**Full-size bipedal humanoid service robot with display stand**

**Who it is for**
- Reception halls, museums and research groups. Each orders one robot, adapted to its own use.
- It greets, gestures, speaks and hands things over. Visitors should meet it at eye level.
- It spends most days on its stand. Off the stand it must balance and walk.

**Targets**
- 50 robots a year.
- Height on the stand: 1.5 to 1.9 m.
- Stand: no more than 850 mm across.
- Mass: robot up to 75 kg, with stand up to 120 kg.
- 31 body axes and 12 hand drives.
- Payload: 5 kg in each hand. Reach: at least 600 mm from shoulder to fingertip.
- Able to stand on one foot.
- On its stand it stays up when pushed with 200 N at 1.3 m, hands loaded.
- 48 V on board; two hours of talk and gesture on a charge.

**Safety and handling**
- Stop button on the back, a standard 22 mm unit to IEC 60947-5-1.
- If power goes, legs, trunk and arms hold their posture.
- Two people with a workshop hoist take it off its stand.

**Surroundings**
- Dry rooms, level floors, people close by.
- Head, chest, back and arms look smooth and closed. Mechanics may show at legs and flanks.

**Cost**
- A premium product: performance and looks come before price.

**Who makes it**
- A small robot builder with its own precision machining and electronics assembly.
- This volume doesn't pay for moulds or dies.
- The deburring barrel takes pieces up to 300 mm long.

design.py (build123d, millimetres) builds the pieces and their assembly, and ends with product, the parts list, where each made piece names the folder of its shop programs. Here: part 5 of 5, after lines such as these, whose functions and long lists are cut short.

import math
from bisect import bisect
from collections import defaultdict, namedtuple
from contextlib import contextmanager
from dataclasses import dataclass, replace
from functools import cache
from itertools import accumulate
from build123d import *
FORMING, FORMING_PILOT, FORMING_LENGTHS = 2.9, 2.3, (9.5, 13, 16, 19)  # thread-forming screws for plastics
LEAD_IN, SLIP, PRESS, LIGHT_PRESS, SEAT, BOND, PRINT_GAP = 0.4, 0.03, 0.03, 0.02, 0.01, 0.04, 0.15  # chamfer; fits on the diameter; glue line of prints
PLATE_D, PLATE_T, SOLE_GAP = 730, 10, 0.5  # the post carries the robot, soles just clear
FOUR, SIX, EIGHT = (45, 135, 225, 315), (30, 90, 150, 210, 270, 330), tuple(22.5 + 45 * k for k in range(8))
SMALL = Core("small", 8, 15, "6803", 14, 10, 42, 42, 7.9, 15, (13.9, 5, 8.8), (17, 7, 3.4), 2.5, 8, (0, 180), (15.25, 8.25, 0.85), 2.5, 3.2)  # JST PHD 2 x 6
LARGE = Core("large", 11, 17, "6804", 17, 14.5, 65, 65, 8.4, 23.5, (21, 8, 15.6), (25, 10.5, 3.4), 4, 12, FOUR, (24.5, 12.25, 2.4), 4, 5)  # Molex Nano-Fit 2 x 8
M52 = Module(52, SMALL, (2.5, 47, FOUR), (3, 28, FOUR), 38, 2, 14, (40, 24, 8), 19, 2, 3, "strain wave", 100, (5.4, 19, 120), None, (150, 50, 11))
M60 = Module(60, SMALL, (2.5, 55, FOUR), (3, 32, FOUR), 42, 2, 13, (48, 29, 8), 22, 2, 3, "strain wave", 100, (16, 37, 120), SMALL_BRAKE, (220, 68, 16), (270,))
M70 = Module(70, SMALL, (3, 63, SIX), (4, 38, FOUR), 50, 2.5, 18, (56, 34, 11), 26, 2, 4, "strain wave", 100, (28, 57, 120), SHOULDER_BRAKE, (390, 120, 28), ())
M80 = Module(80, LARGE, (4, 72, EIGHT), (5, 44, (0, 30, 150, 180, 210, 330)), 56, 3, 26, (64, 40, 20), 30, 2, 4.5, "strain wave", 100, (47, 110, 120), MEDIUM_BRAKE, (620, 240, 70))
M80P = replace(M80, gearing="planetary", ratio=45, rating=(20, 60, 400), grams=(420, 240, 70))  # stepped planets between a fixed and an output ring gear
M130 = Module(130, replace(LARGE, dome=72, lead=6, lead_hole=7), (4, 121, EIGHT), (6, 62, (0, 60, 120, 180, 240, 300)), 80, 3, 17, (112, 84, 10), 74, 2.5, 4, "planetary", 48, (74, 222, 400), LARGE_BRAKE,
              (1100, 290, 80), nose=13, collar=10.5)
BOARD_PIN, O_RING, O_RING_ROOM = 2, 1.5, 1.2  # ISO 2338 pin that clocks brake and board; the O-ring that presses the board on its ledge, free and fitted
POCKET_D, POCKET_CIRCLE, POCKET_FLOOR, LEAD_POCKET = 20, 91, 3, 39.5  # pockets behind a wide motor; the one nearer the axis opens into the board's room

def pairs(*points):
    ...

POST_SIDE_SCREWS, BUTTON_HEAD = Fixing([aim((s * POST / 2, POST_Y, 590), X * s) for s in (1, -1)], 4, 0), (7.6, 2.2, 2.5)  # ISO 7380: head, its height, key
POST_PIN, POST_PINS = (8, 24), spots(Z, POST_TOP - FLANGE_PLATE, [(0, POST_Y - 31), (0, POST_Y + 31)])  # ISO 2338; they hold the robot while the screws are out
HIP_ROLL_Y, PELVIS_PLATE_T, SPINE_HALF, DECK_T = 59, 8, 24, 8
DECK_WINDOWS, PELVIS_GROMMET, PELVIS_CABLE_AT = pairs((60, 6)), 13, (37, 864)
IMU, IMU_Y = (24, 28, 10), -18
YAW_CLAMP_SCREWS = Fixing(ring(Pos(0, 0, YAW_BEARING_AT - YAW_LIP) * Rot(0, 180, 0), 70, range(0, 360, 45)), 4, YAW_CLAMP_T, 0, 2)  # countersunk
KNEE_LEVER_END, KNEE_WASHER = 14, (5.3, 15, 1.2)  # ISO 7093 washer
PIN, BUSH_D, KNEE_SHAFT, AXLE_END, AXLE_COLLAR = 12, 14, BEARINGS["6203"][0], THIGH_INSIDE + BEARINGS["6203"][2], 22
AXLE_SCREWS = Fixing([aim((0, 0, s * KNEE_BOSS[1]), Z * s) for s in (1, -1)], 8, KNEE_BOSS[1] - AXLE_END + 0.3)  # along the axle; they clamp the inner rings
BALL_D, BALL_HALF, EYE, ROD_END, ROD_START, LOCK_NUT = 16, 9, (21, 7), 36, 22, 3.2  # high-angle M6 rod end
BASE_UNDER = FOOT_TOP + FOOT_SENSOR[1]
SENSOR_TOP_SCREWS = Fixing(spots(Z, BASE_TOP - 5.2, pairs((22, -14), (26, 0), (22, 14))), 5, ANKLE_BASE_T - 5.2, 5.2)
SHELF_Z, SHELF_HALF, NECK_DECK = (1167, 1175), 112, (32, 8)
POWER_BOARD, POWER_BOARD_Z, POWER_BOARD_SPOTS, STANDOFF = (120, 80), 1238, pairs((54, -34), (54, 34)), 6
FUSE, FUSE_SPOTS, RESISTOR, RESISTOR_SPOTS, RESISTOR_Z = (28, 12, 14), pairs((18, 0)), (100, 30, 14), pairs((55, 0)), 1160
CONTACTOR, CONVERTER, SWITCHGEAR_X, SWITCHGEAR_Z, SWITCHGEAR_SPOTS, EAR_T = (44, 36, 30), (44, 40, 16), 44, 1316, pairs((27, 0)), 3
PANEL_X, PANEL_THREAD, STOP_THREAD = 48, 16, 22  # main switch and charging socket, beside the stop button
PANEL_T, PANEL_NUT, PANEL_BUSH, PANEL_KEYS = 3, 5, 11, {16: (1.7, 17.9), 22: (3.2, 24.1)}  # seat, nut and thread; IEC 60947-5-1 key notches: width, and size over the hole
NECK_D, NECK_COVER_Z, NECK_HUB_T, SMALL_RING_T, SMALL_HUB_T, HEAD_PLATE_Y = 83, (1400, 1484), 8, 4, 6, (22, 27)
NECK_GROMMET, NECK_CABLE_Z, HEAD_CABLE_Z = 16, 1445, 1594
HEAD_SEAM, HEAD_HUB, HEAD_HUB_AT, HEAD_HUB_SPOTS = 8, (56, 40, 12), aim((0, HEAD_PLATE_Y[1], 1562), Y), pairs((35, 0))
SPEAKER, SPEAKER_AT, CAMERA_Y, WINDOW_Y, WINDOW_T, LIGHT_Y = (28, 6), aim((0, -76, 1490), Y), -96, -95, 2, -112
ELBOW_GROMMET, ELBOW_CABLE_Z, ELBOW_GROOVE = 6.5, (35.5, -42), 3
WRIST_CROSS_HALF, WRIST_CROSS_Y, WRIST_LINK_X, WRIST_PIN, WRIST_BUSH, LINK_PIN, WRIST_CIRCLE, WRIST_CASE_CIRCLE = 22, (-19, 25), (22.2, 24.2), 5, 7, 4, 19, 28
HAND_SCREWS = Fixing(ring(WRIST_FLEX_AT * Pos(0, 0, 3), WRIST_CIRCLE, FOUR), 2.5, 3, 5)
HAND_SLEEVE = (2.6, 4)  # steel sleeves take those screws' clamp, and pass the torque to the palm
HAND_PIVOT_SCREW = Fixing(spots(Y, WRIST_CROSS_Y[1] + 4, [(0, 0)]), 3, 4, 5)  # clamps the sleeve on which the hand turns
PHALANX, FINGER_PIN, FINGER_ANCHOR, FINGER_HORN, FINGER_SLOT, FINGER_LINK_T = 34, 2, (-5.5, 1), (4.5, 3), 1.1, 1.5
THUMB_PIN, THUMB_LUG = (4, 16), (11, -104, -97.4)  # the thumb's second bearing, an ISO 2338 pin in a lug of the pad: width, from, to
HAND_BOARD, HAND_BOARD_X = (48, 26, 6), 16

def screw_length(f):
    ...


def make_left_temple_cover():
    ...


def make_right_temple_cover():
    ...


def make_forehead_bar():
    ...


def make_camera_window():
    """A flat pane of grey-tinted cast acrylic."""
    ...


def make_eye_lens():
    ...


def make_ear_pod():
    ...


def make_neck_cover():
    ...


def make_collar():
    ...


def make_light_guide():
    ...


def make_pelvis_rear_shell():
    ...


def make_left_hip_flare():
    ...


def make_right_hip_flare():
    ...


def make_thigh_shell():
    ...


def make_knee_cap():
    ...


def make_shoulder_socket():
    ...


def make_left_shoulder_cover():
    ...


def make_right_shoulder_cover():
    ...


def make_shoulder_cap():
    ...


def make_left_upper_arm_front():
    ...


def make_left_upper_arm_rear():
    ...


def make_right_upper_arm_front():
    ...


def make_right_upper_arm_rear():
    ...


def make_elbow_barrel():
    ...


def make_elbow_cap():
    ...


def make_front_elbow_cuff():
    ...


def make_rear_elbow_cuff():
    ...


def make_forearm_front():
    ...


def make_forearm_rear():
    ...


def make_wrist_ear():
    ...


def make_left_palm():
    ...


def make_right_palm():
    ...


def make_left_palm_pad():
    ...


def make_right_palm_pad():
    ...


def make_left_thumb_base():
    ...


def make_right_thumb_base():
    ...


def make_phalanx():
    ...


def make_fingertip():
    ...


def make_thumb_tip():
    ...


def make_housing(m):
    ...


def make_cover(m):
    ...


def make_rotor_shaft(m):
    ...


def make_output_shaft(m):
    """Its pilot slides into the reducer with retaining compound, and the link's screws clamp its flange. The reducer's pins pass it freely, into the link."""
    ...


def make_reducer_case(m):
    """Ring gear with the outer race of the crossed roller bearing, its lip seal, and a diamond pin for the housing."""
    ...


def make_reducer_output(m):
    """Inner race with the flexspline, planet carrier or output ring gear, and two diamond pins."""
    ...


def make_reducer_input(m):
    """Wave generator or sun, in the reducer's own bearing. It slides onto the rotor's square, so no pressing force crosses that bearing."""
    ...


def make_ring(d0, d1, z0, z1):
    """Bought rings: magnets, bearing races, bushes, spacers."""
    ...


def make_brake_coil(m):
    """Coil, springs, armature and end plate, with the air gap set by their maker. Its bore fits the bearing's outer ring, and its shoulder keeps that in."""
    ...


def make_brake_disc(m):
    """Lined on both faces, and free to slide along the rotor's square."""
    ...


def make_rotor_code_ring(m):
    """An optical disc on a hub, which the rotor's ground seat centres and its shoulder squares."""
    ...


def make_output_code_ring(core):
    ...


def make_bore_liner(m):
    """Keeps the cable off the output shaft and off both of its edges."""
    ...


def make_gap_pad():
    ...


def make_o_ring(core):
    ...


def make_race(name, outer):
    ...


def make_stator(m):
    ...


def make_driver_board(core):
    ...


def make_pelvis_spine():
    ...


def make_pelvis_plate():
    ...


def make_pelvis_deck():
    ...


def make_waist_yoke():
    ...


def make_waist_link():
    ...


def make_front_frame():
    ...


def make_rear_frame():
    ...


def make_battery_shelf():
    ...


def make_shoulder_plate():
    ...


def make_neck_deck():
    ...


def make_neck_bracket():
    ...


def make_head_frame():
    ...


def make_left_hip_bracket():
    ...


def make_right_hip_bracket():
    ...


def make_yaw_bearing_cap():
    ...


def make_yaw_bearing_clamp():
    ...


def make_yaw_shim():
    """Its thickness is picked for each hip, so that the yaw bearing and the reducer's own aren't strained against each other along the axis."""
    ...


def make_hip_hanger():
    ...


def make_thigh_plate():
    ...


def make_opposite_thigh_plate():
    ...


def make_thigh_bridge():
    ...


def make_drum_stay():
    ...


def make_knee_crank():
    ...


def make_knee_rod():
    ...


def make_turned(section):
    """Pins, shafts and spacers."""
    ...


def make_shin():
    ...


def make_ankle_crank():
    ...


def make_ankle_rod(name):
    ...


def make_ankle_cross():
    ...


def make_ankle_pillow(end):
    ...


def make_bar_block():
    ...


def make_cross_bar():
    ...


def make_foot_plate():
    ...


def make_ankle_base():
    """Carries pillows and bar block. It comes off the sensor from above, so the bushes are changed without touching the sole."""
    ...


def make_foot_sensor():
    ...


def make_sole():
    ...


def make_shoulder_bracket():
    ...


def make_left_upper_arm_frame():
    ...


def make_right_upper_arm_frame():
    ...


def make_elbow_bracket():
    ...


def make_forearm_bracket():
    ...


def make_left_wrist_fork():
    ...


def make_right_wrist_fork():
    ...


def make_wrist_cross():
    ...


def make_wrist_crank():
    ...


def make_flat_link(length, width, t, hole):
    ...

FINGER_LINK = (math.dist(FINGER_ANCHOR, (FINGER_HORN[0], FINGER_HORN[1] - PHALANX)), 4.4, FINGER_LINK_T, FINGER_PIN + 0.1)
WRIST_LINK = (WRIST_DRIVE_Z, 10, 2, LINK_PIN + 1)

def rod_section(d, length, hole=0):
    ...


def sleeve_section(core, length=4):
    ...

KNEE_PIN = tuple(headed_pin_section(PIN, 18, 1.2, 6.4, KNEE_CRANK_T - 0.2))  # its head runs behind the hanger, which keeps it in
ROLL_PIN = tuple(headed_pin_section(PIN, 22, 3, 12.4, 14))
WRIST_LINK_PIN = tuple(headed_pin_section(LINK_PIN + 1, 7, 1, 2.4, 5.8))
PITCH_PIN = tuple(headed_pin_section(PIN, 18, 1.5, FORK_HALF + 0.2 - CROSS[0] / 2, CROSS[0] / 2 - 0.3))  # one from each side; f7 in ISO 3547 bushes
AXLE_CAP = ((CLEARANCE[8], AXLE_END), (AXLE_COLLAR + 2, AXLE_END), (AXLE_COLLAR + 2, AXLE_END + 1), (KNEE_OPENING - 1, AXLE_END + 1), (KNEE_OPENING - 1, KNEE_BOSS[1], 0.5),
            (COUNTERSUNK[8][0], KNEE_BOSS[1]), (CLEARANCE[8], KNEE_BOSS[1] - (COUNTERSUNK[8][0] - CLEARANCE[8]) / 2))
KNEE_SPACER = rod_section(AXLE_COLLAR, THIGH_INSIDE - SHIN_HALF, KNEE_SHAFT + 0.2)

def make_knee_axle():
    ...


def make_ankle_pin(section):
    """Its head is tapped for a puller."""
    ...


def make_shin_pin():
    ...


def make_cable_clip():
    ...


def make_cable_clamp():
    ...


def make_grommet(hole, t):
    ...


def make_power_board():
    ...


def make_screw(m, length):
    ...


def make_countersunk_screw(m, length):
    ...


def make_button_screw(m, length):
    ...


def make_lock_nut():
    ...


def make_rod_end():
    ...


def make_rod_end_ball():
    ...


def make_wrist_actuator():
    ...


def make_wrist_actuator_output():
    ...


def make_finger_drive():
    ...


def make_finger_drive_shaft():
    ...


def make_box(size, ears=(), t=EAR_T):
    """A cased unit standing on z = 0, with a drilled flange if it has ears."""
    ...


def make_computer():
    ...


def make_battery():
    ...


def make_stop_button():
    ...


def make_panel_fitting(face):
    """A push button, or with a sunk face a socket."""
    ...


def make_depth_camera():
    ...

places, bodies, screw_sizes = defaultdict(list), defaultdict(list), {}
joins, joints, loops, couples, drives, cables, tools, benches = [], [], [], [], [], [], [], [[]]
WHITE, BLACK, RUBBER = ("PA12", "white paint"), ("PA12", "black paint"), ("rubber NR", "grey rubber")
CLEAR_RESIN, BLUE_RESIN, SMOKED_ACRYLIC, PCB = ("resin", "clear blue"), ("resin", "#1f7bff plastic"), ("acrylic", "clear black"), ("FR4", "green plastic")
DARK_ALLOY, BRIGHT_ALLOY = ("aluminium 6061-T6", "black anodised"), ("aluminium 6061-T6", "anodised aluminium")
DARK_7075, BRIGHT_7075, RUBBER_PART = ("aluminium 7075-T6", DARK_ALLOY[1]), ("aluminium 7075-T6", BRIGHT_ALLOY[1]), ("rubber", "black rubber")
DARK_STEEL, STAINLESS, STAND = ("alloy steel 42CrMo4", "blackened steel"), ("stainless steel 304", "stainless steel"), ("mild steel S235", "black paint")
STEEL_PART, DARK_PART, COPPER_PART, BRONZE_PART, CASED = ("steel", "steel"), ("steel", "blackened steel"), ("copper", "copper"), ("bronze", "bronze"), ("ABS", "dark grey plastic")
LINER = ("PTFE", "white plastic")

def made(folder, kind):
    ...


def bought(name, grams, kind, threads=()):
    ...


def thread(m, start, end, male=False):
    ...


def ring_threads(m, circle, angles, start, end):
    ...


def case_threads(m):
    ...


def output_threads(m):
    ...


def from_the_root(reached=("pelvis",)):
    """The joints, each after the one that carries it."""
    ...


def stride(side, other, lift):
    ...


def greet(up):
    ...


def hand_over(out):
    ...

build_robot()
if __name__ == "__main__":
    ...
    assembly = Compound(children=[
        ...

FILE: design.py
        *[at * make_pelvis_rear_shell() for at in places["Pelvis rear shell"]],  # Pelvis rear shell
        *[at * make_left_hip_flare() for at in places["Left hip flare"]],  # Left hip flare
        *[at * make_right_hip_flare() for at in places["Right hip flare"]],  # Right hip flare
        *[at * make_thigh_shell() for at in places["Thigh shell"]],  # Thigh shell
        *[at * make_knee_cap() for at in places["Knee cap"]],  # Knee cap
        *[at * make_left_upper_arm_front() for at in places["Left upper arm front"]],  # Left upper arm front
        *[at * make_left_upper_arm_rear() for at in places["Left upper arm rear"]],  # Left upper arm rear
        *[at * make_right_upper_arm_front() for at in places["Right upper arm front"]],  # Right upper arm front
        *[at * make_right_upper_arm_rear() for at in places["Right upper arm rear"]],  # Right upper arm rear
        *[at * make_forearm_front() for at in places["Forearm front"]],  # Forearm front
        *[at * make_forearm_rear() for at in places["Forearm rear"]],  # Forearm rear
        *[at * make_wrist_ear() for at in places["Wrist ear"]],  # Wrist ear
        *[at * make_left_palm() for at in places["Left palm"]],  # Left palm
        *[at * make_right_palm() for at in places["Right palm"]],  # Right palm
        *[at * make_phalanx() for at in places["Phalanx"]],  # Phalanx
        *[at * make_fingertip() for at in places["Fingertip"]],  # Fingertip
        *[at * make_thumb_tip() for at in places["Thumb tip"]],  # Thumb tip
        *[at * make_forehead_bar() for at in places["Forehead bar"]],  # Forehead bar
        *[at * make_ear_pod() for at in places["Ear pod"]],  # Ear pod
        *[at * make_left_temple_cover() for at in places["Left temple cover"]],  # Left temple cover
        *[at * make_right_temple_cover() for at in places["Right temple cover"]],  # Right temple cover
        *[at * make_neck_cover() for at in places["Neck cover"]],  # Neck cover
        *[at * make_collar() for at in places["Collar"]],  # Collar
        *[at * make_shoulder_socket() for at in places["Shoulder socket"]],  # Shoulder socket
        *[at * make_left_shoulder_cover() for at in places["Left shoulder cover"]],  # Left shoulder cover
        *[at * make_right_shoulder_cover() for at in places["Right shoulder cover"]],  # Right shoulder cover
        *[at * make_shoulder_cap() for at in places["Shoulder cap"]],  # Shoulder cap
        *[at * make_elbow_barrel() for at in places["Elbow barrel"]],  # Elbow barrel
        *[at * make_elbow_cap() for at in places["Elbow cap"]],  # Elbow cap
        *[at * make_front_elbow_cuff() for at in places["Front elbow cuff"]],  # Front elbow cuff
        *[at * make_rear_elbow_cuff() for at in places["Rear elbow cuff"]],  # Rear elbow cuff
        *[at * make_left_palm_pad() for at in places["Left palm pad"]],  # Left palm pad
        *[at * make_right_palm_pad() for at in places["Right palm pad"]],  # Right palm pad
        *[at * make_left_thumb_base() for at in places["Left thumb base"]],  # Left thumb base
        *[at * make_right_thumb_base() for at in places["Right thumb base"]],  # Right thumb base
        *[at * make_eye_lens() for at in places["Eye lens"]],  # Eye lens
        *[at * make_light_guide() for at in places["Light guide"]],  # Light guide
        *[at * make_camera_window() for at in places["Camera window"]],  # Camera window
        *[at * make_pelvis_spine() for at in places["Pelvis spine"]],  # Pelvis spine
        *[at * make_pelvis_plate() for at in places["Pelvis plate"]],  # Pelvis plate
        *[at * make_pelvis_deck() for at in places["Pelvis deck"]],  # Pelvis deck
        *[at * make_waist_yoke() for at in places["Waist yoke"]],  # Waist yoke
        *[at * make_waist_link() for at in places["Waist link"]],  # Waist link
        *[at * make_shoulder_plate() for at in places["Shoulder plate"]],  # Shoulder plate
        *[at * make_neck_deck() for at in places["Neck deck"]],  # Neck deck
        *[at * make_neck_bracket() for at in places["Neck bracket"]],  # Neck bracket
        *[at * make_head_frame() for at in places["Head frame"]],  # Head frame
        *[at * make_hip_hanger() for at in places["Hip hanger"]],  # Hip hanger
        *[at * make_yaw_bearing_cap() for at in places["Yaw bearing cap"]],  # Yaw bearing cap
        *[at * make_yaw_bearing_clamp() for at in places["Yaw bearing clamp"]],  # Yaw bearing clamp
        *[at * make_yaw_shim() for at in places["Yaw shim"]],  # Yaw shim
        *[at * make_thigh_plate() for at in places["Thigh plate"]],  # Thigh plate
        *[at * make_opposite_thigh_plate() for at in places["Opposite thigh plate"]],  # Opposite thigh plate
        *[at * make_thigh_bridge() for at in places["Thigh bridge"]],  # Thigh bridge
        *[at * make_drum_stay() for at in places["Drum stay"]],  # Drum stay
        *[at * make_shin() for at in places["Shin"]],  # Shin
        *[at * make_ankle_crank() for at in places["Ankle crank"]],  # Ankle crank
        *[at * make_bar_block() for at in places["Bar block"]],  # Bar block
        *[at * make_ankle_base() for at in places["Ankle base"]],  # Ankle base
        *[at * make_foot_plate() for at in places["Foot plate"]],  # Foot plate
        *[at * make_shoulder_bracket() for at in places["Shoulder bracket"]],  # Shoulder bracket
        *[at * make_left_upper_arm_frame() for at in places["Left upper arm frame"]],  # Left upper arm frame
        *[at * make_right_upper_arm_frame() for at in places["Right upper arm frame"]],  # Right upper arm frame
        *[at * make_elbow_bracket() for at in places["Elbow bracket"]],  # Elbow bracket
        *[at * make_forearm_bracket() for at in places["Forearm bracket"]],  # Forearm bracket
        *[at * make_left_wrist_fork() for at in places["Left wrist fork"]],  # Left wrist fork
        *[at * make_right_wrist_fork() for at in places["Right wrist fork"]],  # Right wrist fork
        *[at * make_wrist_cross() for at in places["Wrist cross"]],  # Wrist cross
        *[at * make_wrist_crank() for at in places["Wrist crank"]],  # Wrist crank
        *[at * make_front_frame() for at in places["Front frame"]],  # Front frame
        *[at * make_rear_frame() for at in places["Rear frame"]],  # Rear frame
        *[at * make_battery_shelf() for at in places["Battery shelf"]],  # Battery shelf
        *[at * make_left_hip_bracket() for at in places["Left hip bracket"]],  # Left hip bracket
        *[at * make_right_hip_bracket() for at in places["Right hip bracket"]],  # Right hip bracket
        *[at * make_knee_crank() for at in places["Knee crank"]],  # Knee crank
        *[at * make_knee_rod() for at in places["Knee rod"]],  # Knee rod
        *[at * make_ankle_cross() for at in places["Ankle cross"]],  # Ankle cross
        *[at * make_cross_bar() for at in places["Cross bar"]],  # Cross bar
        *[at * make_shin_pin() for at in places["Shin pin"]],  # Shin pin
        *[at * make_turned(KNEE_PIN) for at in places["Knee pin"]],  # Knee pin
        *[at * make_ankle_pin(ROLL_PIN) for at in places["Roll pin"]],  # Roll pin
        *[at * make_ankle_pin(PITCH_PIN) for at in places["Pitch pin"]],  # Pitch pin
        *[at * make_knee_axle() for at in places["Knee axle"]],  # Knee axle
        *[at * make_turned(AXLE_CAP) for at in places["Knee axle cap"]],  # Knee axle cap
        *[at * make_turned(WRIST_LINK_PIN) for at in places["Wrist link pin"]],  # Wrist link pin
        *[at * make_turned(KNEE_SPACER) for at in places["Knee spacer"]],  # Knee spacer
        *[at * make_ankle_pillow("front") for at in places["Front ankle pillow"]],  # Front ankle pillow
        *[at * make_ankle_pillow("rear") for at in places["Rear ankle pillow"]],  # Rear ankle pillow
        *[at * make_ankle_rod("upper") for at in places["Upper ankle rod"]],  # Upper ankle rod
        *[at * make_ankle_rod("lower") for at in places["Lower ankle rod"]],  # Lower ankle rod
        *[at * make_flat_link(*FINGER_LINK) for at in places["Finger link"]],  # Finger link
        *[at * make_flat_link(*WRIST_LINK) for at in places["Wrist link"]],  # Wrist link
        *[at * make_housing(M52) for at in places["Housing 52"]],  # Housing 52
        *[at * make_cover(M52) for at in places["Cover 52"]],  # Cover 52
        *[at * make_rotor_shaft(M52) for at in places["Rotor shaft 52"]],  # Rotor shaft 52
        *[at * make_output_shaft(M52) for at in places["Output shaft 52"]],  # Output shaft 52
        *[at * make_stator(M52) for at in places["Stator 52"]],  # Stator 52
        *[at * make_ring(M52.magnet_bore, M52.stator[1] - 0.8, M52.stator_rear, M52.stator_front) for at in places["Magnet ring 52"]],  # Magnet ring 52
        *[at * make_housing(M60) for at in places["Housing 60"]],  # Housing 60
        *[at * make_cover(M60) for at in places["Cover 60"]],  # Cover 60
        *[at * make_rotor_shaft(M60) for at in places["Rotor shaft 60"]],  # Rotor shaft 60
        *[at * make_output_shaft(M60) for at in places["Output shaft 60"]],  # Output shaft 60
        *[at * make_stator(M60) for at in places["Stator 60"]],  # Stator 60
        *[at * make_ring(M60.magnet_bore, M60.stator[1] - 0.8, M60.stator_rear, M60.stator_front) for at in places["Magnet ring 60"]],  # Magnet ring 60

        *[at * make_housing(M70) for at in places["Housing 70"]],  # Housing 70
        *[at * make_cover(M70) for at in places["Cover 70"]],  # Cover 70
        *[at * make_rotor_shaft(M70) for at in places["Rotor shaft 70"]],  # Rotor shaft 70
        *[at * make_output_shaft(M70) for at in places["Output shaft 70"]],  # Output shaft 70
        *[at * make_stator(M70) for at in places["Stator 70"]],  # Stator 70
        *[at * make_ring(M70.magnet_bore, M70.stator[1] - 0.8, M70.stator_rear, M70.stator_front) for at in places["Magnet ring 70"]],  # Magnet ring 70
        *[at * make_housing(M80) for at in places["Housing 80"]],  # Housing 80
        *[at * make_cover(M80) for at in places["Cover 80"]],  # Cover 80
        *[at * make_rotor_shaft(M80) for at in places["Rotor shaft 80"]],  # Rotor shaft 80
        *[at * make_output_shaft(M80) for at in places["Output shaft 80"]],  # Output shaft 80
        *[at * make_stator(M80) for at in places["Stator 80"]],  # Stator 80
        *[at * make_ring(M80.magnet_bore, M80.stator[1] - 0.8, M80.stator_rear, M80.stator_front) for at in places["Magnet ring 80"]],  # Magnet ring 80
        *[at * make_housing(M130) for at in places["Housing 130"]],  # Housing 130
        *[at * make_cover(M130) for at in places["Cover 130"]],  # Cover 130
        *[at * make_rotor_shaft(M130) for at in places["Rotor shaft 130"]],  # Rotor shaft 130
        *[at * make_output_shaft(M130) for at in places["Output shaft 130"]],  # Output shaft 130
        *[at * make_stator(M130) for at in places["Stator 130"]],  # Stator 130
        *[at * make_ring(M130.magnet_bore, M130.stator[1] - 0.8, M130.stator_rear, M130.stator_front) for at in places["Magnet ring 130"]],  # Magnet ring 130
        *[at * make_reducer_case(M52) for at in places["Reducer case 52"]],  # Reducer case 52
        *[at * make_reducer_output(M52) for at in places["Reducer output 52"]],  # Reducer output 52
        *[at * make_reducer_input(M52) for at in places["Reducer input 52"]],  # Reducer input 52
        *[at * make_reducer_case(M60) for at in places["Reducer case 60"]],  # Reducer case 60
        *[at * make_reducer_output(M60) for at in places["Reducer output 60"]],  # Reducer output 60
        *[at * make_reducer_input(M60) for at in places["Reducer input 60"]],  # Reducer input 60
        *[at * make_reducer_case(M70) for at in places["Reducer case 70"]],  # Reducer case 70
        *[at * make_reducer_output(M70) for at in places["Reducer output 70"]],  # Reducer output 70
        *[at * make_reducer_input(M70) for at in places["Reducer input 70"]],  # Reducer input 70
        *[at * make_reducer_case(M80) for at in places["Reducer case 80"]],  # Reducer case 80
        *[at * make_reducer_output(M80) for at in places["Reducer output 80"]],  # Reducer output 80
        *[at * make_reducer_input(M80) for at in places["Reducer input 80"]],  # Reducer input 80
        *[at * make_reducer_case(M80P) for at in places["Reducer case 80P"]],  # Reducer case 80P
        *[at * make_reducer_output(M80P) for at in places["Reducer output 80P"]],  # Reducer output 80P
        *[at * make_reducer_input(M80P) for at in places["Reducer input 80P"]],  # Reducer input 80P
        *[at * make_reducer_case(M130) for at in places["Reducer case 130"]],  # Reducer case 130
        *[at * make_reducer_output(M130) for at in places["Reducer output 130"]],  # Reducer output 130
        *[at * make_reducer_input(M130) for at in places["Reducer input 130"]],  # Reducer input 130
        *[at * make_driver_board(SMALL) for at in places["Driver board small"]],  # Driver board small
        *[at * make_box(SMALL.plug) for at in places["Bus plug small"]],  # Bus plug small
        *[at * make_o_ring(SMALL) for at in places["Board ring small"]],  # Board ring small
        *[at * make_turned(rod_section(SMALL.dowel, SMALL.dowel_length)) for at in places["Cover dowel small"]],  # Cover dowel small
        *[at * make_brake_coil(M60) for at in places["Brake coil small"]],  # Brake coil small
        *[at * make_brake_disc(M60) for at in places["Brake disc small"]],  # Brake disc small
        *[at * make_brake_coil(M70) for at in places["Brake coil shoulder"]],  # Brake coil shoulder
        *[at * make_brake_disc(M70) for at in places["Brake disc shoulder"]],  # Brake disc shoulder
        *[at * make_brake_coil(M80) for at in places["Brake coil medium"]],  # Brake coil medium
        *[at * make_brake_disc(M80) for at in places["Brake disc medium"]],  # Brake disc medium
        *[at * make_rotor_code_ring(M60) for at in places["Rotor code ring small"]],  # Rotor code ring small
        *[at * make_output_code_ring(SMALL) for at in places["Output code ring small"]],  # Output code ring small
        *[at * make_driver_board(LARGE) for at in places["Driver board large"]],  # Driver board large
        *[at * make_box(LARGE.plug) for at in places["Bus plug large"]],  # Bus plug large
        *[at * make_o_ring(LARGE) for at in places["Board ring large"]],  # Board ring large
        *[at * make_gap_pad() for at in places["Gap pad"]],  # Gap pad
        *[at * make_turned(rod_section(LARGE.dowel, LARGE.dowel_length)) for at in places["Cover dowel large"]],  # Cover dowel large
        *[at * make_brake_coil(M130) for at in places["Brake coil large"]],  # Brake coil large
        *[at * make_brake_disc(M130) for at in places["Brake disc large"]],  # Brake disc large
        *[at * make_rotor_code_ring(M80) for at in places["Rotor code ring large"]],  # Rotor code ring large
        *[at * make_output_code_ring(LARGE) for at in places["Output code ring large"]],  # Output code ring large
        *[at * make_race("6803", True) for at in places["Outer ring 6803"]],  # Outer ring 6803
        *[at * make_race("6803", False) for at in places["Inner ring 6803"]],  # Inner ring 6803
        *[at * make_race("6804", True) for at in places["Outer ring 6804"]],  # Outer ring 6804
        *[at * make_race("6804", False) for at in places["Inner ring 6804"]],  # Inner ring 6804
        *[at * make_race("6203", True) for at in places["Outer ring 6203"]],  # Outer ring 6203
        *[at * make_race("6203", False) for at in places["Inner ring 6203"]],  # Inner ring 6203
        *[at * make_race("RA8008", True) for at in places["Outer ring RA8008"]],  # Outer ring RA8008
        *[at * make_race("RA8008", False) for at in places["Inner ring RA8008"]],  # Inner ring RA8008
        *[at * make_power_board() for at in places["Power board"]],  # Power board
        *[at * make_turned(rod_section(BOARD_PIN, 12)) for at in places["Board pin 12"]],  # Board pin 12
        *[at * make_turned(rod_section(BOARD_PIN, 16)) for at in places["Board pin 16"]],  # Board pin 16
        *[at * make_turned(rod_section(BOARD_PIN, 20)) for at in places["Board pin 20"]],  # Board pin 20
        *[at * make_bore_liner(M52) for at in places["Bore liner 52"]],  # Bore liner 52
        *[at * make_bore_liner(M60) for at in places["Bore liner 60"]],  # Bore liner 60
        *[at * make_bore_liner(M70) for at in places["Bore liner 70"]],  # Bore liner 70
        *[at * make_bore_liner(M80) for at in places["Bore liner 80"]],  # Bore liner 80
        *[at * make_turned(rod_section(*POST_PIN)) for at in places["Post pin"]],  # Post pin
        *[at * make_turned(rod_section(*THUMB_PIN)) for at in places["Thumb pin"]],  # Thumb pin
        *[at * make_ring(PIN + 0.03, BUSH_D + PRESS, 0, 12) for at in places["Ankle bush"]],  # Ankle bush
        *[at * make_ring(PIN + 0.03, BUSH_D + PRESS, 0, 6) for at in places["Knee bush"]],  # Knee bush
        *[at * make_turned(rod_section(WRIST_PIN, 10)) for at in places["Wrist pivot"]],  # Wrist pivot
        *[at * make_ring(WRIST_PIN + 0.06, WRIST_BUSH + PRESS, 0, 4) for at in places["Wrist bush"]],  # Wrist bush
        *[at * make_ring(3.2, WRIST_PIN, 0, HAND_PIVOT_SCREW.grip) for at in places["Hand pivot sleeve"]],  # Hand pivot sleeve
        *[at * make_ring(*HAND_SLEEVE, 0, HAND_SCREWS.grip) for at in places["Palm sleeve"]],  # Palm sleeve
        *[at * make_ring(*KNEE_WASHER[:2], 0, KNEE_WASHER[2]) for at in places["Shin pin washer"]],  # Shin pin washer
        *[at * make_grommet(NECK_GROMMET, SMALL_RING_T + 1) for at in places["Neck grommet"]],  # Neck grommet
        *[at * make_grommet(PELVIS_GROMMET, PELVIS_PLATE_T) for at in places["Pelvis grommet"]],  # Pelvis grommet
        *[at * make_grommet(ELBOW_GROMMET, 6) for at in places["Elbow grommet"]],  # Elbow grommet
        *[at * make_cable_clip() for at in places["Cable clip"]],  # Cable clip
        *[at * make_cable_clamp() for at in places["Cable clamp"]],  # Cable clamp
        *[at * make_turned(sleeve_section(SMALL)) for at in places["Lead grommet small"]],  # Lead grommet small
        *[at * make_turned(sleeve_section(LARGE)) for at in places["Lead grommet large"]],  # Lead grommet large
        *[at * make_turned(sleeve_section(M130.core, POCKET_FLOOR)) for at in places["Lead grommet short"]],  # Lead grommet short
        *[at * make_panel_fitting(3) for at in places["Main switch"]],  # Main switch
        *[at * make_panel_fitting(-8) for at in places["Charging socket"]],  # Charging socket
        *[at * make_ring(PANEL_THREAD, PANEL_THREAD + 6, -PANEL_T - PANEL_NUT, -PANEL_T) for at in places["Panel nut"]],  # Panel nut
        *[at * make_rod_end() for at in places["Rod end"]],  # Rod end
        *[at * make_rod_end_ball() for at in places["Rod end ball"]],  # Rod end ball
        *[at * make_lock_nut() for at in places["Lock nut"]],  # Lock nut
        *[at * make_wrist_actuator() for at in places["Wrist actuator"]],  # Wrist actuator
        *[at * make_wrist_actuator_output() for at in places["Wrist actuator output"]],  # Wrist actuator output
        *[at * make_box(SMALL.plug) for at in places["Wrist plug"]],  # Wrist plug
        *[at * make_finger_drive() for at in places["Finger drive"]],  # Finger drive
        *[at * make_finger_drive_shaft() for at in places["Finger drive shaft"]],  # Finger drive shaft
        *[at * make_turned(rod_section(FINGER_PIN, 8)) for at in places["Short finger pin"]],  # Short finger pin
        *[at * make_turned(rod_section(FINGER_PIN, 16)) for at in places["Long finger pin"]],  # Long finger pin
        *[at * make_box(HAND_BOARD) for at in places["Hand controller"]],  # Hand controller
        *[at * make_foot_sensor() for at in places["Foot sensor"]],  # Foot sensor
        *[at * make_box(IMU, tuple(pairs((16, 0))), 2) for at in places["Inertial unit"]],  # Inertial unit
        *[at * make_battery() for at in places["Battery"]],  # Battery
        *[at * make_computer() for at in places["Computer"]],  # Computer
        *[at * make_box(CONTACTOR, tuple(SWITCHGEAR_SPOTS)) for at in places["Contactor"]],  # Contactor
        *[at * make_box(CONVERTER, tuple(SWITCHGEAR_SPOTS)) for at in places["Converter"]],  # Converter
        *[at * make_box(FUSE, tuple(FUSE_SPOTS)) for at in places["Standby fuse"]],  # Standby fuse
        *[at * make_box(RESISTOR, tuple(RESISTOR_SPOTS)) for at in places["Brake resistor"]],  # Brake resistor
        *[at * make_ring(3.2, 6, 0, STANDOFF) for at in places["Board spacer"]],  # Board spacer
        *[at * make_stop_button() for at in places["Stop button"]],  # Stop button
        *[at * make_ring(STOP_THREAD, STOP_THREAD + 7, -PANEL_T - PANEL_NUT, -PANEL_T) for at in places["Stop button nut"]],  # Stop button nut
        *[at * make_box((14, 50, 3)) for at in places["Status lamp"]],  # Status lamp
        *[at * make_box(HEAD_HUB, tuple(HEAD_HUB_SPOTS)) for at in places["Head controller"]],  # Head controller
        *[at * make_box((31, 39, 3)) for at in places["Eye display"]],  # Eye display
        *[at * make_box((14, 6, 12)) for at in places["Face camera"]],  # Face camera
        *[at * make_depth_camera() for at in places["Depth camera"]],  # Depth camera
        *[at * make_turned(rod_section(*SPEAKER)) for at in places["Speaker"]],  # Speaker
        *[at * make_sole() for at in places["Sole"]],  # Sole
        *[at * make_countersunk_screw(AXLE_SCREWS.m, screw_length(AXLE_SCREWS)) for at in places["Knee axle screw"]],  # Knee axle screw
        *[at * make_countersunk_screw(YAW_CLAMP_SCREWS.m, screw_length(YAW_CLAMP_SCREWS)) for at in places["Yaw clamp screw"]],  # Yaw clamp screw
        *[at * make_button_screw(POST_SIDE_SCREWS.m, screw_length(POST_SIDE_SCREWS)) for at in places["Post side screw"]],  # Post side screw
        *[at * make_screw(2, 5) for at in places["Screw M2x5"]],  # Screw M2x5
        *[at * make_screw(2, 40) for at in places["Screw M2x40"]],  # Screw M2x40
        *[at * make_screw(2.5, 6) for at in places["Screw M2.5x6"]],  # Screw M2.5x6
        *[at * make_screw(2.5, 8) for at in places["Screw M2.5x8"]],  # Screw M2.5x8
        *[at * make_screw(2.5, 40) for at in places["Screw M2.5x40"]],  # Screw M2.5x40
        *[at * make_screw(2.5, 50) for at in places["Screw M2.5x50"]],  # Screw M2.5x50
        *[at * make_screw(2.9, 9.5) for at in places["Forming screw 2.9x9.5"]],  # Forming screw 2.9x9.5
        *[at * make_screw(2.9, 13) for at in places["Forming screw 2.9x13"]],  # Forming screw 2.9x13
        *[at * make_screw(2.9, 16) for at in places["Forming screw 2.9x16"]],  # Forming screw 2.9x16
        *[at * make_screw(3, 6) for at in places["Screw M3x6"]],  # Screw M3x6
        *[at * make_screw(3, 8) for at in places["Screw M3x8"]],  # Screw M3x8
        *[at * make_screw(3, 10) for at in places["Screw M3x10"]],  # Screw M3x10
        *[at * make_screw(3, 14) for at in places["Screw M3x14"]],  # Screw M3x14
        *[at * make_screw(3, 40) for at in places["Screw M3x40"]],  # Screw M3x40
        *[at * make_screw(3, 70) for at in places["Screw M3x70"]],  # Screw M3x70
        *[at * make_screw(4, 10) for at in places["Screw M4x10"]],  # Screw M4x10
        *[at * make_screw(4, 12) for at in places["Screw M4x12"]],  # Screw M4x12
        *[at * make_screw(4, 14) for at in places["Screw M4x14"]],  # Screw M4x14
        *[at * make_screw(4, 16) for at in places["Screw M4x16"]],  # Screw M4x16
        *[at * make_screw(4, 45) for at in places["Screw M4x45"]],  # Screw M4x45
        *[at * make_screw(4, 70) for at in places["Screw M4x70"]],  # Screw M4x70
        *[at * make_screw(5, 8) for at in places["Screw M5x8"]],  # Screw M5x8
        *[at * make_screw(5, 12) for at in places["Screw M5x12"]],  # Screw M5x12
        *[at * make_screw(5, 14) for at in places["Screw M5x14"]],  # Screw M5x14
        *[at * make_screw(5, 16) for at in places["Screw M5x16"]],  # Screw M5x16
        *[at * make_screw(6, 12) for at in places["Screw M6x12"]],  # Screw M6x12
        *[at * make_screw(6, 14) for at in places["Screw M6x14"]],  # Screw M6x14
        *[at * make_screw(6, 16) for at in places["Screw M6x16"]],  # Screw M6x16
        *[at * make_screw(6, 20) for at in places["Screw M6x20"]],  # Screw M6x20
        *[at * make_screw(6, 30) for at in places["Screw M6x30"]],  # Screw M6x30
        *[at * make_screw(8, 16) for at in places["Screw M8x16"]],  # Screw M8x16
    ])
    product = {
        "name": "Full-size biped humanoid robot on its stand",
        "yearly": 50,
        "pieces": {
            "Stand plate": made("stand_plate", STAND),
            "Post foot": made("post_foot", STAND),
            "Post": made("post", STAND),
            "Gusset": made("gusset", STAND),
            "Post head": made("post_head", STAND),
            "Face": made("face", WHITE),
            "Skull": made("skull", WHITE),
            "Ear cap": made("ear_cap", WHITE),
            "Chest shell": made("chest_shell", WHITE),
            "Back shell": {**made("back_shell", WHITE), "inside": "grey plastic"},
            "Pelvis front shell": made("pelvis_front_shell", WHITE),
            "Pelvis rear shell": made("pelvis_rear_shell", WHITE),
            "Left hip flare": made("left_hip_flare", WHITE),
            "Right hip flare": made("right_hip_flare", WHITE),
            "Thigh shell": made("thigh_shell", WHITE),
            "Knee cap": made("knee_cap", WHITE),
            "Left upper arm front": made("left_upper_arm_front", WHITE),
            "Left upper arm rear": made("left_upper_arm_rear", WHITE),
            "Right upper arm front": made("right_upper_arm_front", WHITE),
            "Right upper arm rear": made("right_upper_arm_rear", WHITE),
            "Forearm front": made("forearm_front", WHITE),
            "Forearm rear": made("forearm_rear", WHITE),
            "Wrist ear": made("wrist_ear", WHITE),
            "Left palm": made("left_palm", WHITE),
            "Right palm": made("right_palm", WHITE),
            "Phalanx": made("phalanx", WHITE),
            "Fingertip": made("fingertip", WHITE),
            "Thumb tip": made("thumb_tip", WHITE),
            "Forehead bar": made("forehead_bar", BLACK),
            "Ear pod": made("ear_pod", BLACK),
            "Left temple cover": made("left_temple_cover", BLACK),
            "Right temple cover": made("right_temple_cover", BLACK),
            "Neck cover": made("neck_cover", BLACK),
            "Collar": made("collar", BLACK),
            "Shoulder socket": made("shoulder_socket", BLACK),
            "Left shoulder cover": made("left_shoulder_cover", BLACK),
            "Right shoulder cover": made("right_shoulder_cover", BLACK),
            "Shoulder cap": made("shoulder_cap", BLACK),
            "Elbow barrel": made("elbow_barrel", BLACK),
            "Elbow cap": made("elbow_cap", BLACK),
            "Front elbow cuff": made("front_elbow_cuff", BLACK),
            "Rear elbow cuff": made("rear_elbow_cuff", BLACK),
            "Left palm pad": made("left_palm_pad", BLACK),
            "Right palm pad": made("right_palm_pad", BLACK),
            "Left thumb base": made("left_thumb_base", BLACK),
            "Right thumb base": made("right_thumb_base", BLACK),
            "Eye lens": made("eye_lens", CLEAR_RESIN),
            "Light guide": made("light_guide", BLUE_RESIN),
            "Camera window": made("camera_window", SMOKED_ACRYLIC),
            "Pelvis spine": made("pelvis_spine", DARK_ALLOY),
            "Pelvis plate": made("pelvis_plate", DARK_7075),
            "Pelvis deck": made("pelvis_deck", DARK_7075),
            "Waist yoke": made("waist_yoke", DARK_7075),
            "Waist link": made("waist_link", DARK_7075),
            "Shoulder plate": made("shoulder_plate", DARK_ALLOY),
            "Neck deck": made("neck_deck", DARK_ALLOY),
            "Neck bracket": made("neck_bracket", DARK_ALLOY),
            "Head frame": made("head_frame", DARK_ALLOY),
            "Hip hanger": made("hip_hanger", DARK_7075),
            "Yaw bearing cap": made("yaw_bearing_cap", DARK_7075),
            "Yaw bearing clamp": made("yaw_bearing_clamp", DARK_7075),
            "Yaw shim": made("yaw_shim", STAINLESS),
            "Thigh plate": made("thigh_plate", DARK_ALLOY),
            "Opposite thigh plate": made("opposite_thigh_plate", DARK_ALLOY),
            "Thigh bridge": made("thigh_bridge", DARK_ALLOY),
            "Drum stay": made("drum_stay", DARK_ALLOY),
            "Shin": made("shin", DARK_7075),
            "Ankle crank": made("ankle_crank", DARK_7075),
            "Bar block": made("bar_block", DARK_ALLOY),
            "Ankle base": made("ankle_base", DARK_7075),
            "Foot plate": made("foot_plate", DARK_ALLOY),
            "Shoulder bracket": made("shoulder_bracket", DARK_ALLOY),
            "Left upper arm frame": made("left_upper_arm_frame", DARK_7075),
            "Right upper arm frame": made("right_upper_arm_frame", DARK_7075),
            "Elbow bracket": made("elbow_bracket", DARK_7075),
            "Forearm bracket": made("forearm_bracket", DARK_7075),
            "Left wrist fork": made("left_wrist_fork", DARK_ALLOY),
            "Right wrist fork": made("right_wrist_fork", DARK_ALLOY),
            "Wrist cross": made("wrist_cross", DARK_7075),
            "Wrist crank": made("wrist_crank", DARK_7075),
            "Front frame": made("front_frame", BRIGHT_ALLOY),
            "Rear frame": made("rear_frame", BRIGHT_ALLOY),
            "Battery shelf": made("battery_shelf", BRIGHT_ALLOY),
            "Left hip bracket": made("left_hip_bracket", BRIGHT_7075),
            "Right hip bracket": made("right_hip_bracket", BRIGHT_7075),
            "Knee crank": made("knee_crank", DARK_STEEL),
            "Knee rod": made("knee_rod", DARK_STEEL),
            "Ankle cross": made("ankle_cross", DARK_STEEL),
            "Cross bar": made("cross_bar", DARK_STEEL),
            "Shin pin": made("shin_pin", DARK_STEEL),
            "Knee pin": made("knee_pin", DARK_STEEL),
            "Roll pin": made("roll_pin", DARK_STEEL),
            "Pitch pin": made("pitch_pin", DARK_STEEL),
            "Knee axle": made("knee_axle", DARK_STEEL),
            "Knee axle cap": made("knee_axle_cap", DARK_STEEL),
            "Wrist link pin": made("wrist_link_pin", DARK_STEEL),
            "Knee spacer": made("knee_spacer", DARK_ALLOY),
            "Front ankle pillow": made("front_ankle_pillow", DARK_ALLOY),
            "Rear ankle pillow": made("rear_ankle_pillow", DARK_ALLOY),
            "Upper ankle rod": made("upper_ankle_rod", DARK_STEEL),
            "Lower ankle rod": made("lower_ankle_rod", DARK_STEEL),
            "Finger link": made("finger_link", STAINLESS),
            "Wrist link": made("wrist_link", STAINLESS),
            "Housing 52": made("housing_52", DARK_ALLOY),
            "Cover 52": made("cover_52", DARK_ALLOY),
            "Rotor shaft 52": made("rotor_shaft_52", DARK_STEEL),
            "Output shaft 52": made("output_shaft_52", BRIGHT_ALLOY),
            "Stator 52": bought("frameless torque motor 40 x 8, 48 V 50 W", M52.grams[1], COPPER_PART),
            "Magnet ring 52": bought("frameless torque motor 40 x 8, 48 V 50 W", M52.grams[2], STEEL_PART),
            "Housing 60": made("housing_60", DARK_ALLOY),
            "Cover 60": made("cover_60", DARK_ALLOY),
            "Rotor shaft 60": made("rotor_shaft_60", DARK_STEEL),
            "Output shaft 60": made("output_shaft_60", BRIGHT_ALLOY),
            "Stator 60": bought("frameless torque motor 48 x 8, 48 V 80 W", M60.grams[1], COPPER_PART),
            "Magnet ring 60": bought("frameless torque motor 48 x 8, 48 V 80 W", M60.grams[2], STEEL_PART),
            "Housing 70": made("housing_70", DARK_ALLOY),
            "Cover 70": made("cover_70", DARK_ALLOY),
            "Rotor shaft 70": made("rotor_shaft_70", DARK_STEEL),
            "Output shaft 70": made("output_shaft_70", BRIGHT_ALLOY),
            "Stator 70": bought("frameless torque motor 56 x 11, 48 V 120 W", M70.grams[1], COPPER_PART),
            "Magnet ring 70": bought("frameless torque motor 56 x 11, 48 V 120 W", M70.grams[2], STEEL_PART),
            "Housing 80": made("housing_80", DARK_ALLOY),
            "Cover 80": made("cover_80", DARK_ALLOY),
            "Rotor shaft 80": made("rotor_shaft_80", DARK_STEEL),
            "Output shaft 80": made("output_shaft_80", BRIGHT_ALLOY),
            "Stator 80": bought("frameless torque motor 64 x 20, 48 V 250 W at 3000 rpm", M80.grams[1], COPPER_PART),
            "Magnet ring 80": bought("frameless torque motor 64 x 20, 48 V 250 W at 3000 rpm", M80.grams[2], STEEL_PART),
            "Housing 130": made("housing_130", DARK_ALLOY),
            "Cover 130": made("cover_130", DARK_ALLOY),
            "Rotor shaft 130": made("rotor_shaft_130", DARK_STEEL),
            "Output shaft 130": made("output_shaft_130", BRIGHT_ALLOY),
            "Stator 130": bought("frameless torque motor 112 x 10, 48 V 600 W", M130.grams[1], COPPER_PART),
            "Magnet ring 130": bought("frameless torque motor 112 x 10, 48 V 600 W", M130.grams[2], STEEL_PART),
            "Reducer case 52": bought("strain wave reducer 52 x 14, 100:1, hollow, sealed, with input bearing and crossed roller output bearing", 0.5 * M52.grams[0], DARK_PART, case_threads(M52)),
            "Reducer output 52": bought("strain wave reducer 52 x 14, 100:1, hollow, sealed, with input bearing and crossed roller output bearing", 0.35 * M52.grams[0], STEEL_PART, output_threads(M52)),
            "Reducer input 52": bought("strain wave reducer 52 x 14, 100:1, hollow, sealed, with input bearing and crossed roller output bearing", 0.15 * M52.grams[0], STEEL_PART),
            "Reducer case 60": bought("strain wave reducer 60 x 13, 100:1, hollow, sealed, with input bearing and crossed roller output bearing", 0.55 * M60.grams[0], DARK_PART, case_threads(M60)),
            "Reducer output 60": bought("strain wave reducer 60 x 13, 100:1, hollow, sealed, with input bearing and crossed roller output bearing", 0.35 * M60.grams[0], STEEL_PART, output_threads(M60)),
            "Reducer input 60": bought("strain wave reducer 60 x 13, 100:1, hollow, sealed, with input bearing and crossed roller output bearing", 0.1 * M60.grams[0], STEEL_PART),
            "Reducer case 70": bought("strain wave reducer 70 x 18, 100:1, hollow, sealed, with input bearing and crossed roller output bearing", 0.5 * M70.grams[0], DARK_PART, case_threads(M70)),
            "Reducer output 70": bought("strain wave reducer 70 x 18, 100:1, hollow, sealed, with input bearing and crossed roller output bearing", 0.35 * M70.grams[0], STEEL_PART, output_threads(M70)),
            "Reducer input 70": bought("strain wave reducer 70 x 18, 100:1, hollow, sealed, with input bearing and crossed roller output bearing", 0.15 * M70.grams[0], STEEL_PART),
            "Reducer case 80": bought("strain wave reducer 80 x 26, 100:1, hollow, sealed, with input bearing and crossed roller output bearing", 0.5 * M80.grams[0], DARK_PART, case_threads(M80)),
            "Reducer output 80": bought("strain wave reducer 80 x 26, 100:1, hollow, sealed, with input bearing and crossed roller output bearing", 0.35 * M80.grams[0], STEEL_PART, output_threads(M80)),
            "Reducer input 80": bought("strain wave reducer 80 x 26, 100:1, hollow, sealed, with input bearing and crossed roller output bearing", 0.15 * M80.grams[0], STEEL_PART),
            "Reducer case 80P": bought("compound planetary reducer 80 x 26, 45:1, hollow, sealed, with input bearing and crossed roller output bearing", 0.5 * M80P.grams[0], DARK_PART, case_threads(M80P)),
            "Reducer output 80P": bought("compound planetary reducer 80 x 26, 45:1, hollow, sealed, with input bearing and crossed roller output bearing", 0.35 * M80P.grams[0], STEEL_PART, output_threads(M80P)),
            "Reducer input 80P": bought("compound planetary reducer 80 x 26, 45:1, hollow, sealed, with input bearing and crossed roller output bearing", 0.15 * M80P.grams[0], STEEL_PART),
            "Reducer case 130": bought("two-stage planetary reducer 130 x 30, 48:1, hollow, sealed, with input bearing and crossed roller output bearing", 0.65 * M130.grams[0], DARK_PART, case_threads(M130)),
            "Reducer output 130": bought("two-stage planetary reducer 130 x 30, 48:1, hollow, sealed, with input bearing and crossed roller output bearing", 0.3 * M130.grams[0], STEEL_PART, output_threads(M130)),
            "Reducer input 130": bought("two-stage planetary reducer 130 x 30, 48:1, hollow, sealed, with input bearing and crossed roller output bearing", 0.05 * M130.grams[0], STEEL_PART),
            "Driver board small": made("driver_board_small", PCB),
            "Bus plug small": bought("JST PHD 2 x 6 header with its keyed crimp plug, 3 A a contact", 1, CASED),
            "Board ring small": {"bought": "ORING 39x1.5"},
            "Cover dowel small": {"bought": "ISO2338 2.5x8"},
            "Brake coil small": bought("power-off spring brake 39 x 7 with floating square-drive disc, 48 V 0.3 N m", 36, DARK_PART),
            "Brake disc small": bought("power-off spring brake 39 x 7 with floating square-drive disc, 48 V 0.3 N m", 3, STEEL_PART),
            "Brake coil shoulder": bought("power-off spring brake 39 x 8.5 with floating square-drive disc, 48 V 0.45 N m", 44, DARK_PART),
            "Brake disc shoulder": bought("power-off spring brake 39 x 8.5 with floating square-drive disc, 48 V 0.45 N m", 3, STEEL_PART),
            "Brake coil medium": bought("power-off spring brake 56 x 10 with floating square-drive disc, 48 V 1 N m", 112, DARK_PART),
            "Brake disc medium": bought("power-off spring brake 56 x 10 with floating square-drive disc, 48 V 1 N m", 7, STEEL_PART),
            "Rotor code ring small": bought("reflective optical code disc 13.5 x 23 on a hub, with index, aluminium", 1, BRIGHT_ALLOY),
            "Output code ring small": bought("two-pole magnetic encoder ring 9.6 x 13.5 x 2, NdFeB N48SH", 1.1, DARK_PART),
            "Driver board large": made("driver_board_large", PCB),
            "Bus plug large": bought("Molex Nano-Fit 2 x 8 header with its latched crimp plug, 8 A a contact, 6 A with all loaded", 3, CASED),
            "Board ring large": {"bought": "ORING 62x1.5"},
            "Gap pad": bought("self-adhesive thermal gap pad 11 x 36 x 1.5, 6 W/m K", 1.8, ("silicone", "grey rubber")),
            "Cover dowel large": {"bought": "ISO2338 4x12"},
            "Brake coil large": bought("power-off spring brake 62 x 10 with floating square-drive disc, 48 V 2 N m", 150, DARK_PART),
            "Brake disc large": bought("power-off spring brake 62 x 10 with floating square-drive disc, 48 V 2 N m", 10, STEEL_PART),
            "Rotor code ring large": bought("reflective optical code disc 16.5 x 32 on a hub, with index, aluminium", 1.8, BRIGHT_ALLOY),
            "Output code ring large": bought("two-pole magnetic encoder ring 12.6 x 16.5 x 2, NdFeB N48SH", 1.3, DARK_PART),
            "Outer ring 6803": {"bought": "BEARING 6803"},
            "Inner ring 6803": {"bought": "BEARING 6803"},
            "Outer ring 6804": {"bought": "BEARING 6804"},
            "Inner ring 6804": {"bought": "BEARING 6804"},
            "Outer ring 6203": {"bought": "BEARING 6203"},
            "Inner ring 6203": {"bought": "BEARING 6203"},
            "Outer ring RA8008": bought("sealed crossed roller bearing RA8008, 80 x 96 x 8, 11 kN static", 65, STEEL_PART),
            "Inner ring RA8008": bought("sealed crossed roller bearing RA8008, 80 x 96 x 8, 11 kN static", 45, STEEL_PART),
            "Power board": made("power_board", PCB),
            "Board pin 12": {"bought": "ISO2338 2x12"},
            "Board pin 16": {"bought": "ISO2338 2x16"},
            "Board pin 20": {"bought": "ISO2338 2x20"},
            "Bore liner 52": bought("PTFE sleeve 7 x 8 x 44, flared at one end", 1.2, LINER),
            "Bore liner 60": bought("PTFE sleeve 7 x 8 x 47, flared at one end", 1.2, LINER),
            "Bore liner 70": bought("PTFE sleeve 7 x 8 x 56.4, flared at one end", 1.2, LINER),
            "Bore liner 80": bought("PTFE sleeve 10 x 11 x 75, flared at one end", 2.5, LINER),
            "Post pin": {"bought": "ISO2338 8x24"},
            "Thumb pin": {"bought": "ISO2338 4x16"},
            "Ankle bush": bought("PTFE-lined wrapped bronze bush 12 x 14 x 12", 4, BRONZE_PART),
            "Knee bush": bought("PTFE-lined wrapped bronze bush 12 x 14 x 6", 2, BRONZE_PART),
            "Wrist pivot": {"bought": "ISO2338 5x10"},
            "Wrist bush": bought("PTFE-lined wrapped bronze bush 5 x 7 x 4", 0.6, BRONZE_PART),
            "Hand pivot sleeve": bought("steel spacer sleeve 3.2 x 5 x 4", 0.4, STEEL_PART),
            "Palm sleeve": bought("steel spacer sleeve 2.6 x 4 x 3", 0.2, STEEL_PART),
            "Shin pin washer": bought("large washer 5.3 x 15 x 1.2", 1.5, STEEL_PART),
            "Neck grommet": bought("rubber sleeve grommet 16 x 5", 0.5, RUBBER_PART),
            "Pelvis grommet": bought("rubber sleeve grommet 13 x 8", 0.5, RUBBER_PART),
            "Elbow grommet": bought("rubber sleeve grommet 6.5 x 6", 0.1, RUBBER_PART),
            "Cable clip": bought("self-adhesive cable clip 12 x 12", 0.4, CASED),
            "Cable clamp": bought("nylon P-clip 6.5 for an M3 screw", 0.7, ("PA6", "black plastic")),
            "Lead grommet small": bought("rubber sleeve grommet 3.2 x 4", 0.1, RUBBER_PART),
            "Lead grommet large": bought("rubber sleeve grommet 5 x 4", 0.1, RUBBER_PART),
            "Lead grommet short": bought("rubber sleeve grommet 7 x 3", 0.1, RUBBER_PART),
            "Main switch": bought("latching push switch 16 mm, 60 V 1 A", 14, STEEL_PART, [thread(PANEL_THREAD, (0, 0, 0), (0, 0, -PANEL_BUSH), True)]),
            "Charging socket": bought("keyed two-pole panel socket 16 mm, 60 V 7 A", 14, STEEL_PART, [thread(PANEL_THREAD, (0, 0, 0), (0, 0, -PANEL_BUSH), True)]),
            "Panel nut": bought("ring nut M16 x 1", 2, CASED, [thread(PANEL_THREAD, (0, 0, -PANEL_T), (0, 0, -PANEL_T - PANEL_NUT))]),
            "Rod end": bought("high-angle rod end M6 male, 6 bore, with spacers", 16, STEEL_PART, [thread(6, (0, 0, 14), (0, 0, ROD_END), True)]),
            "Rod end ball": bought("high-angle rod end M6 male, 6 bore, with spacers", 12, STEEL_PART),
            "Lock nut": {"bought": "ISO4035 M6"},
            "Wrist actuator": bought("servo actuator 40 x 40, size 11 strain wave 100:1, with power-off brake, encoder and CAN driver, 48 V 30 W", 175, DARK_PART, ring_threads(3, WRIST_CASE_CIRCLE, FOUR, -40, -33)),
            "Wrist actuator output": bought("servo actuator 40 x 40, size 11 strain wave 100:1, with power-off brake, encoder and CAN driver, 48 V 30 W", 35, STEEL_PART, ring_threads(2.5, WRIST_CIRCLE, FOUR, 0, -7)),
            "Wrist plug": bought("JST PHD 2 x 6 keyed crimp plug with friction lock, 3 A a contact", 0.6, CASED),
            "Finger drive": bought("coreless worm gear motor 10 x 54 with encoder and blade output, 24 V 3 W", 18, STEEL_PART),
            "Finger drive shaft": bought("coreless worm gear motor 10 x 54 with encoder and blade output, 24 V 3 W", 2, STEEL_PART),
            "Short finger pin": bought("grooved pin 2 x 8, knurled at one end", 0.2, STEEL_PART),
            "Long finger pin": bought("grooved pin 2 x 16, knurled at one end", 0.4, STEEL_PART),
            "Hand controller": bought("six-channel micro motor controller module, CAN with end resistor, 48 V in, 24 V 2.5 A out", 10, CASED),
            "Foot sensor": bought("six-axis force sensor 92 x 22, 4 kN and 200 N m, with amplifier and fused lead, CAN with end resistor, 48 V 1 W", 300, DARK_PART,
                                  [thread(SENSOR_TOP_SCREWS.m, (s.position.X, s.position.Y, BASE_UNDER), (s.position.X, s.position.Y, BASE_UNDER - 10)) for s in SENSOR_TOP_SCREWS.spots]),
            "Inertial unit": bought("inertial measurement unit with fused lead, CAN with end resistor, 48 V 1 W", 25, CASED),
            "Battery": bought("lithium-ion battery pack 48 V 15 Ah in a hard case with two M5 inserts, with keyed plugs, protection, thermistor and 60 A fuse", 4100, CASED, [thread(5, (x, 0, SHELF_Z[1]), (x, 0, SHELF_Z[1] + 11)) for x in (96, -96)]),
            "Computer": bought("embedded computer with heat sink and fan, CAN FD, 24 V 40 W", 520, DARK_ALLOY),
            "Contactor": bought("DC contactor 48 V 100 A with pre-charge, coil 24 V", 160, CASED),
            "Converter": bought("DC-DC converter 48 V to 24 V 150 W, cooled through its base", 90, DARK_ALLOY),
            "Standby fuse": bought("blade fuse 58 V 5 A in a screw-on holder", 12, CASED),
            "Brake resistor": bought("aluminium-clad braking resistor 100 x 30 x 14, 3.3 ohm 100 W, 5 kJ a pulse, with a 150 C thermal fuse", 85, BRIGHT_ALLOY),
            "Board spacer": bought("spacer sleeve 3.2 x 6 x 6", 1, BRONZE_PART),
            "Stop button": bought("emergency stop button 22 mm, three NC contacts, 24 V", 35, ("PC", "red plastic"), [thread(STOP_THREAD, (0, 0, 0), (0, 0, -PANEL_BUSH), True)]),

            "Stop button nut": bought("ring nut M22 x 1", 3, CASED, [thread(STOP_THREAD, (0, 0, -PANEL_T), (0, 0, -PANEL_T - PANEL_NUT))]),
            "Status lamp": bought("LED light bar module, blue, 24 V 0.5 W", 4, CASED),
            "Head controller": bought("USB hub with display and audio interface, 24 V 5 W", 35, CASED),
            "Eye display": bought("LCD display module 1.5 inch, 5 V 0.3 W", 8, ("ABS", BLUE_RESIN[1])),
            "Face camera": bought("USB camera module with microphone, 5 V 1 W", 4, CASED),
            "Depth camera": bought("stereo depth camera module, USB, 5 V 2 W", 45, ("ABS", "grey plastic")),
            "Speaker": bought("loudspeaker 28 mm, 8 ohm 2 W", 10, CASED),
            "Sole": made("sole", RUBBER),
            "Knee axle screw": {"bought": "ISO10642 M8x20"},
            "Yaw clamp screw": {"bought": "ISO10642 M4x12"},
            "Post side screw": {"bought": "ISO7380 M4x6"},
            # Cap screws are class 12.9, set with medium thread locker.
            **{name: {"bought": f"TAPPING {m}x{length}" if m == FORMING else f"ISO4762 M{m}x{length}"} for name, (m, length) in screw_sizes.items()},
        },
        "bodies": bodies,
        "joins": joins,
        "joints": from_the_root(),
        "loops": loops,
        "couples": couples,
        "drives": drives,
        "tools": tools,  # the wrist holds 5 kg for any time in any pose; a level forearm asks 104 % of the elbow's rating, and a straight arm held out is a short-time load
        "balances": True,  # off its stand
        # The main switch wakes the pack, and the charging socket (54.6 V, 5 A) goes to the pack's own protection.
        # 48 V: battery (15 Ah, 60 A fuse) -> contactor -> two XT60 on the power board, 25 A lasting and 80 A peak. Outlets, with 58 V blade fuses:
        #   each leg 35 A: hip roll -> hip yaw -> outer drum -> inner drum -> lower ankle -> upper ankle; seven contacts (5 A each) and seven 0.52 mm2 cores a rail.
        #     That is hip pitch, knee and both ankles at their rating; for seconds the controller allows 40 A, which is one joint at peak torque and speed.
        #   each arm 10 A (it carries the 11 A of every motor at its rating): shoulder pitch -> roll -> arm twist -> elbow -> forearm twist -> wrist pitch -> wrist flex
        #     -> hand controller -> six finger motors; five contacts (2 A each) and five 0.24 mm2 cores a rail
        #   waist 20 A: roll -> pitch -> yaw, seven 0.33 mm2 cores a rail; neck 5 A: yaw -> pitch, five 0.14 mm2 cores a rail
        #   converter 5 A, from a second inlet, which the standby fuse feeds from right beside the contactor's battery terminal
        # The upper ankle's outgoing plug feeds the foot sensor, and the waist yaw's the inertial unit; each of these leads has a 1 A fuse at its plug.
        # Above 57.6 V the power board's chopper puts the brake resistor across the bus (1 kW), so braking energy has a sink with the contactor open.
        #   Should the chopper stay on, its 7.5 A fuse opens within seconds; the resistor's own thermal fuse stands behind that.
        # 24 V, 6 A, from the converter: both computers with their fans, head controller (cameras, eyes, speaker), status lamp, and, through two contacts
        #   of the stop button, the contactor's coil. The button cuts every drive, the brakes lock legs, ankles, waist, shoulders, elbows and wrists, and its third contact tells the computer.
        # Each limb cable holds 48 V, return and a CAN FD pair, which the power board joins to the motion computer. Each of the six buses has 120 ohm on the
        #   power board and at its far end: in the foot sensor, hand controller or inertial unit, or by the neck pitch driver's solder jumper.
        # Limb cables are fine-strand ETFE cores in a braided sleeve, crimped on the bench; the contacts pass the lined bores and the grommets, and then click into their plug.
        #   Next to each plug the cores lie flat in two layers, and bend the easy way.
        # In each module the driver board feeds motor and brake by a lead through the housing's wall; it reads the rotor's disc by light and the output's ring by its field.
        "cables": cables,
        "order": benches[0],
        "show": [{"move": stride("left", "right", 1), "seconds": 0.8}, {"move": stride("left", "right", 0), "seconds": 0.7},
                 {"move": stride("right", "left", 1), "seconds": 0.8}, {"move": stride("right", "left", 0), "seconds": 0.7},
                 {"move": greet(1), "seconds": 1}, {"move": {**greet(0), **hand_over(1)}, "seconds": 1.2}, {"move": hand_over(0), "seconds": 1}],
        "spec": {"grams": 103000, "volts": 48, "size": [None, PLATE_D, 1686]},  # estimates: 65 kg of robot and 38 kg of stand
    }
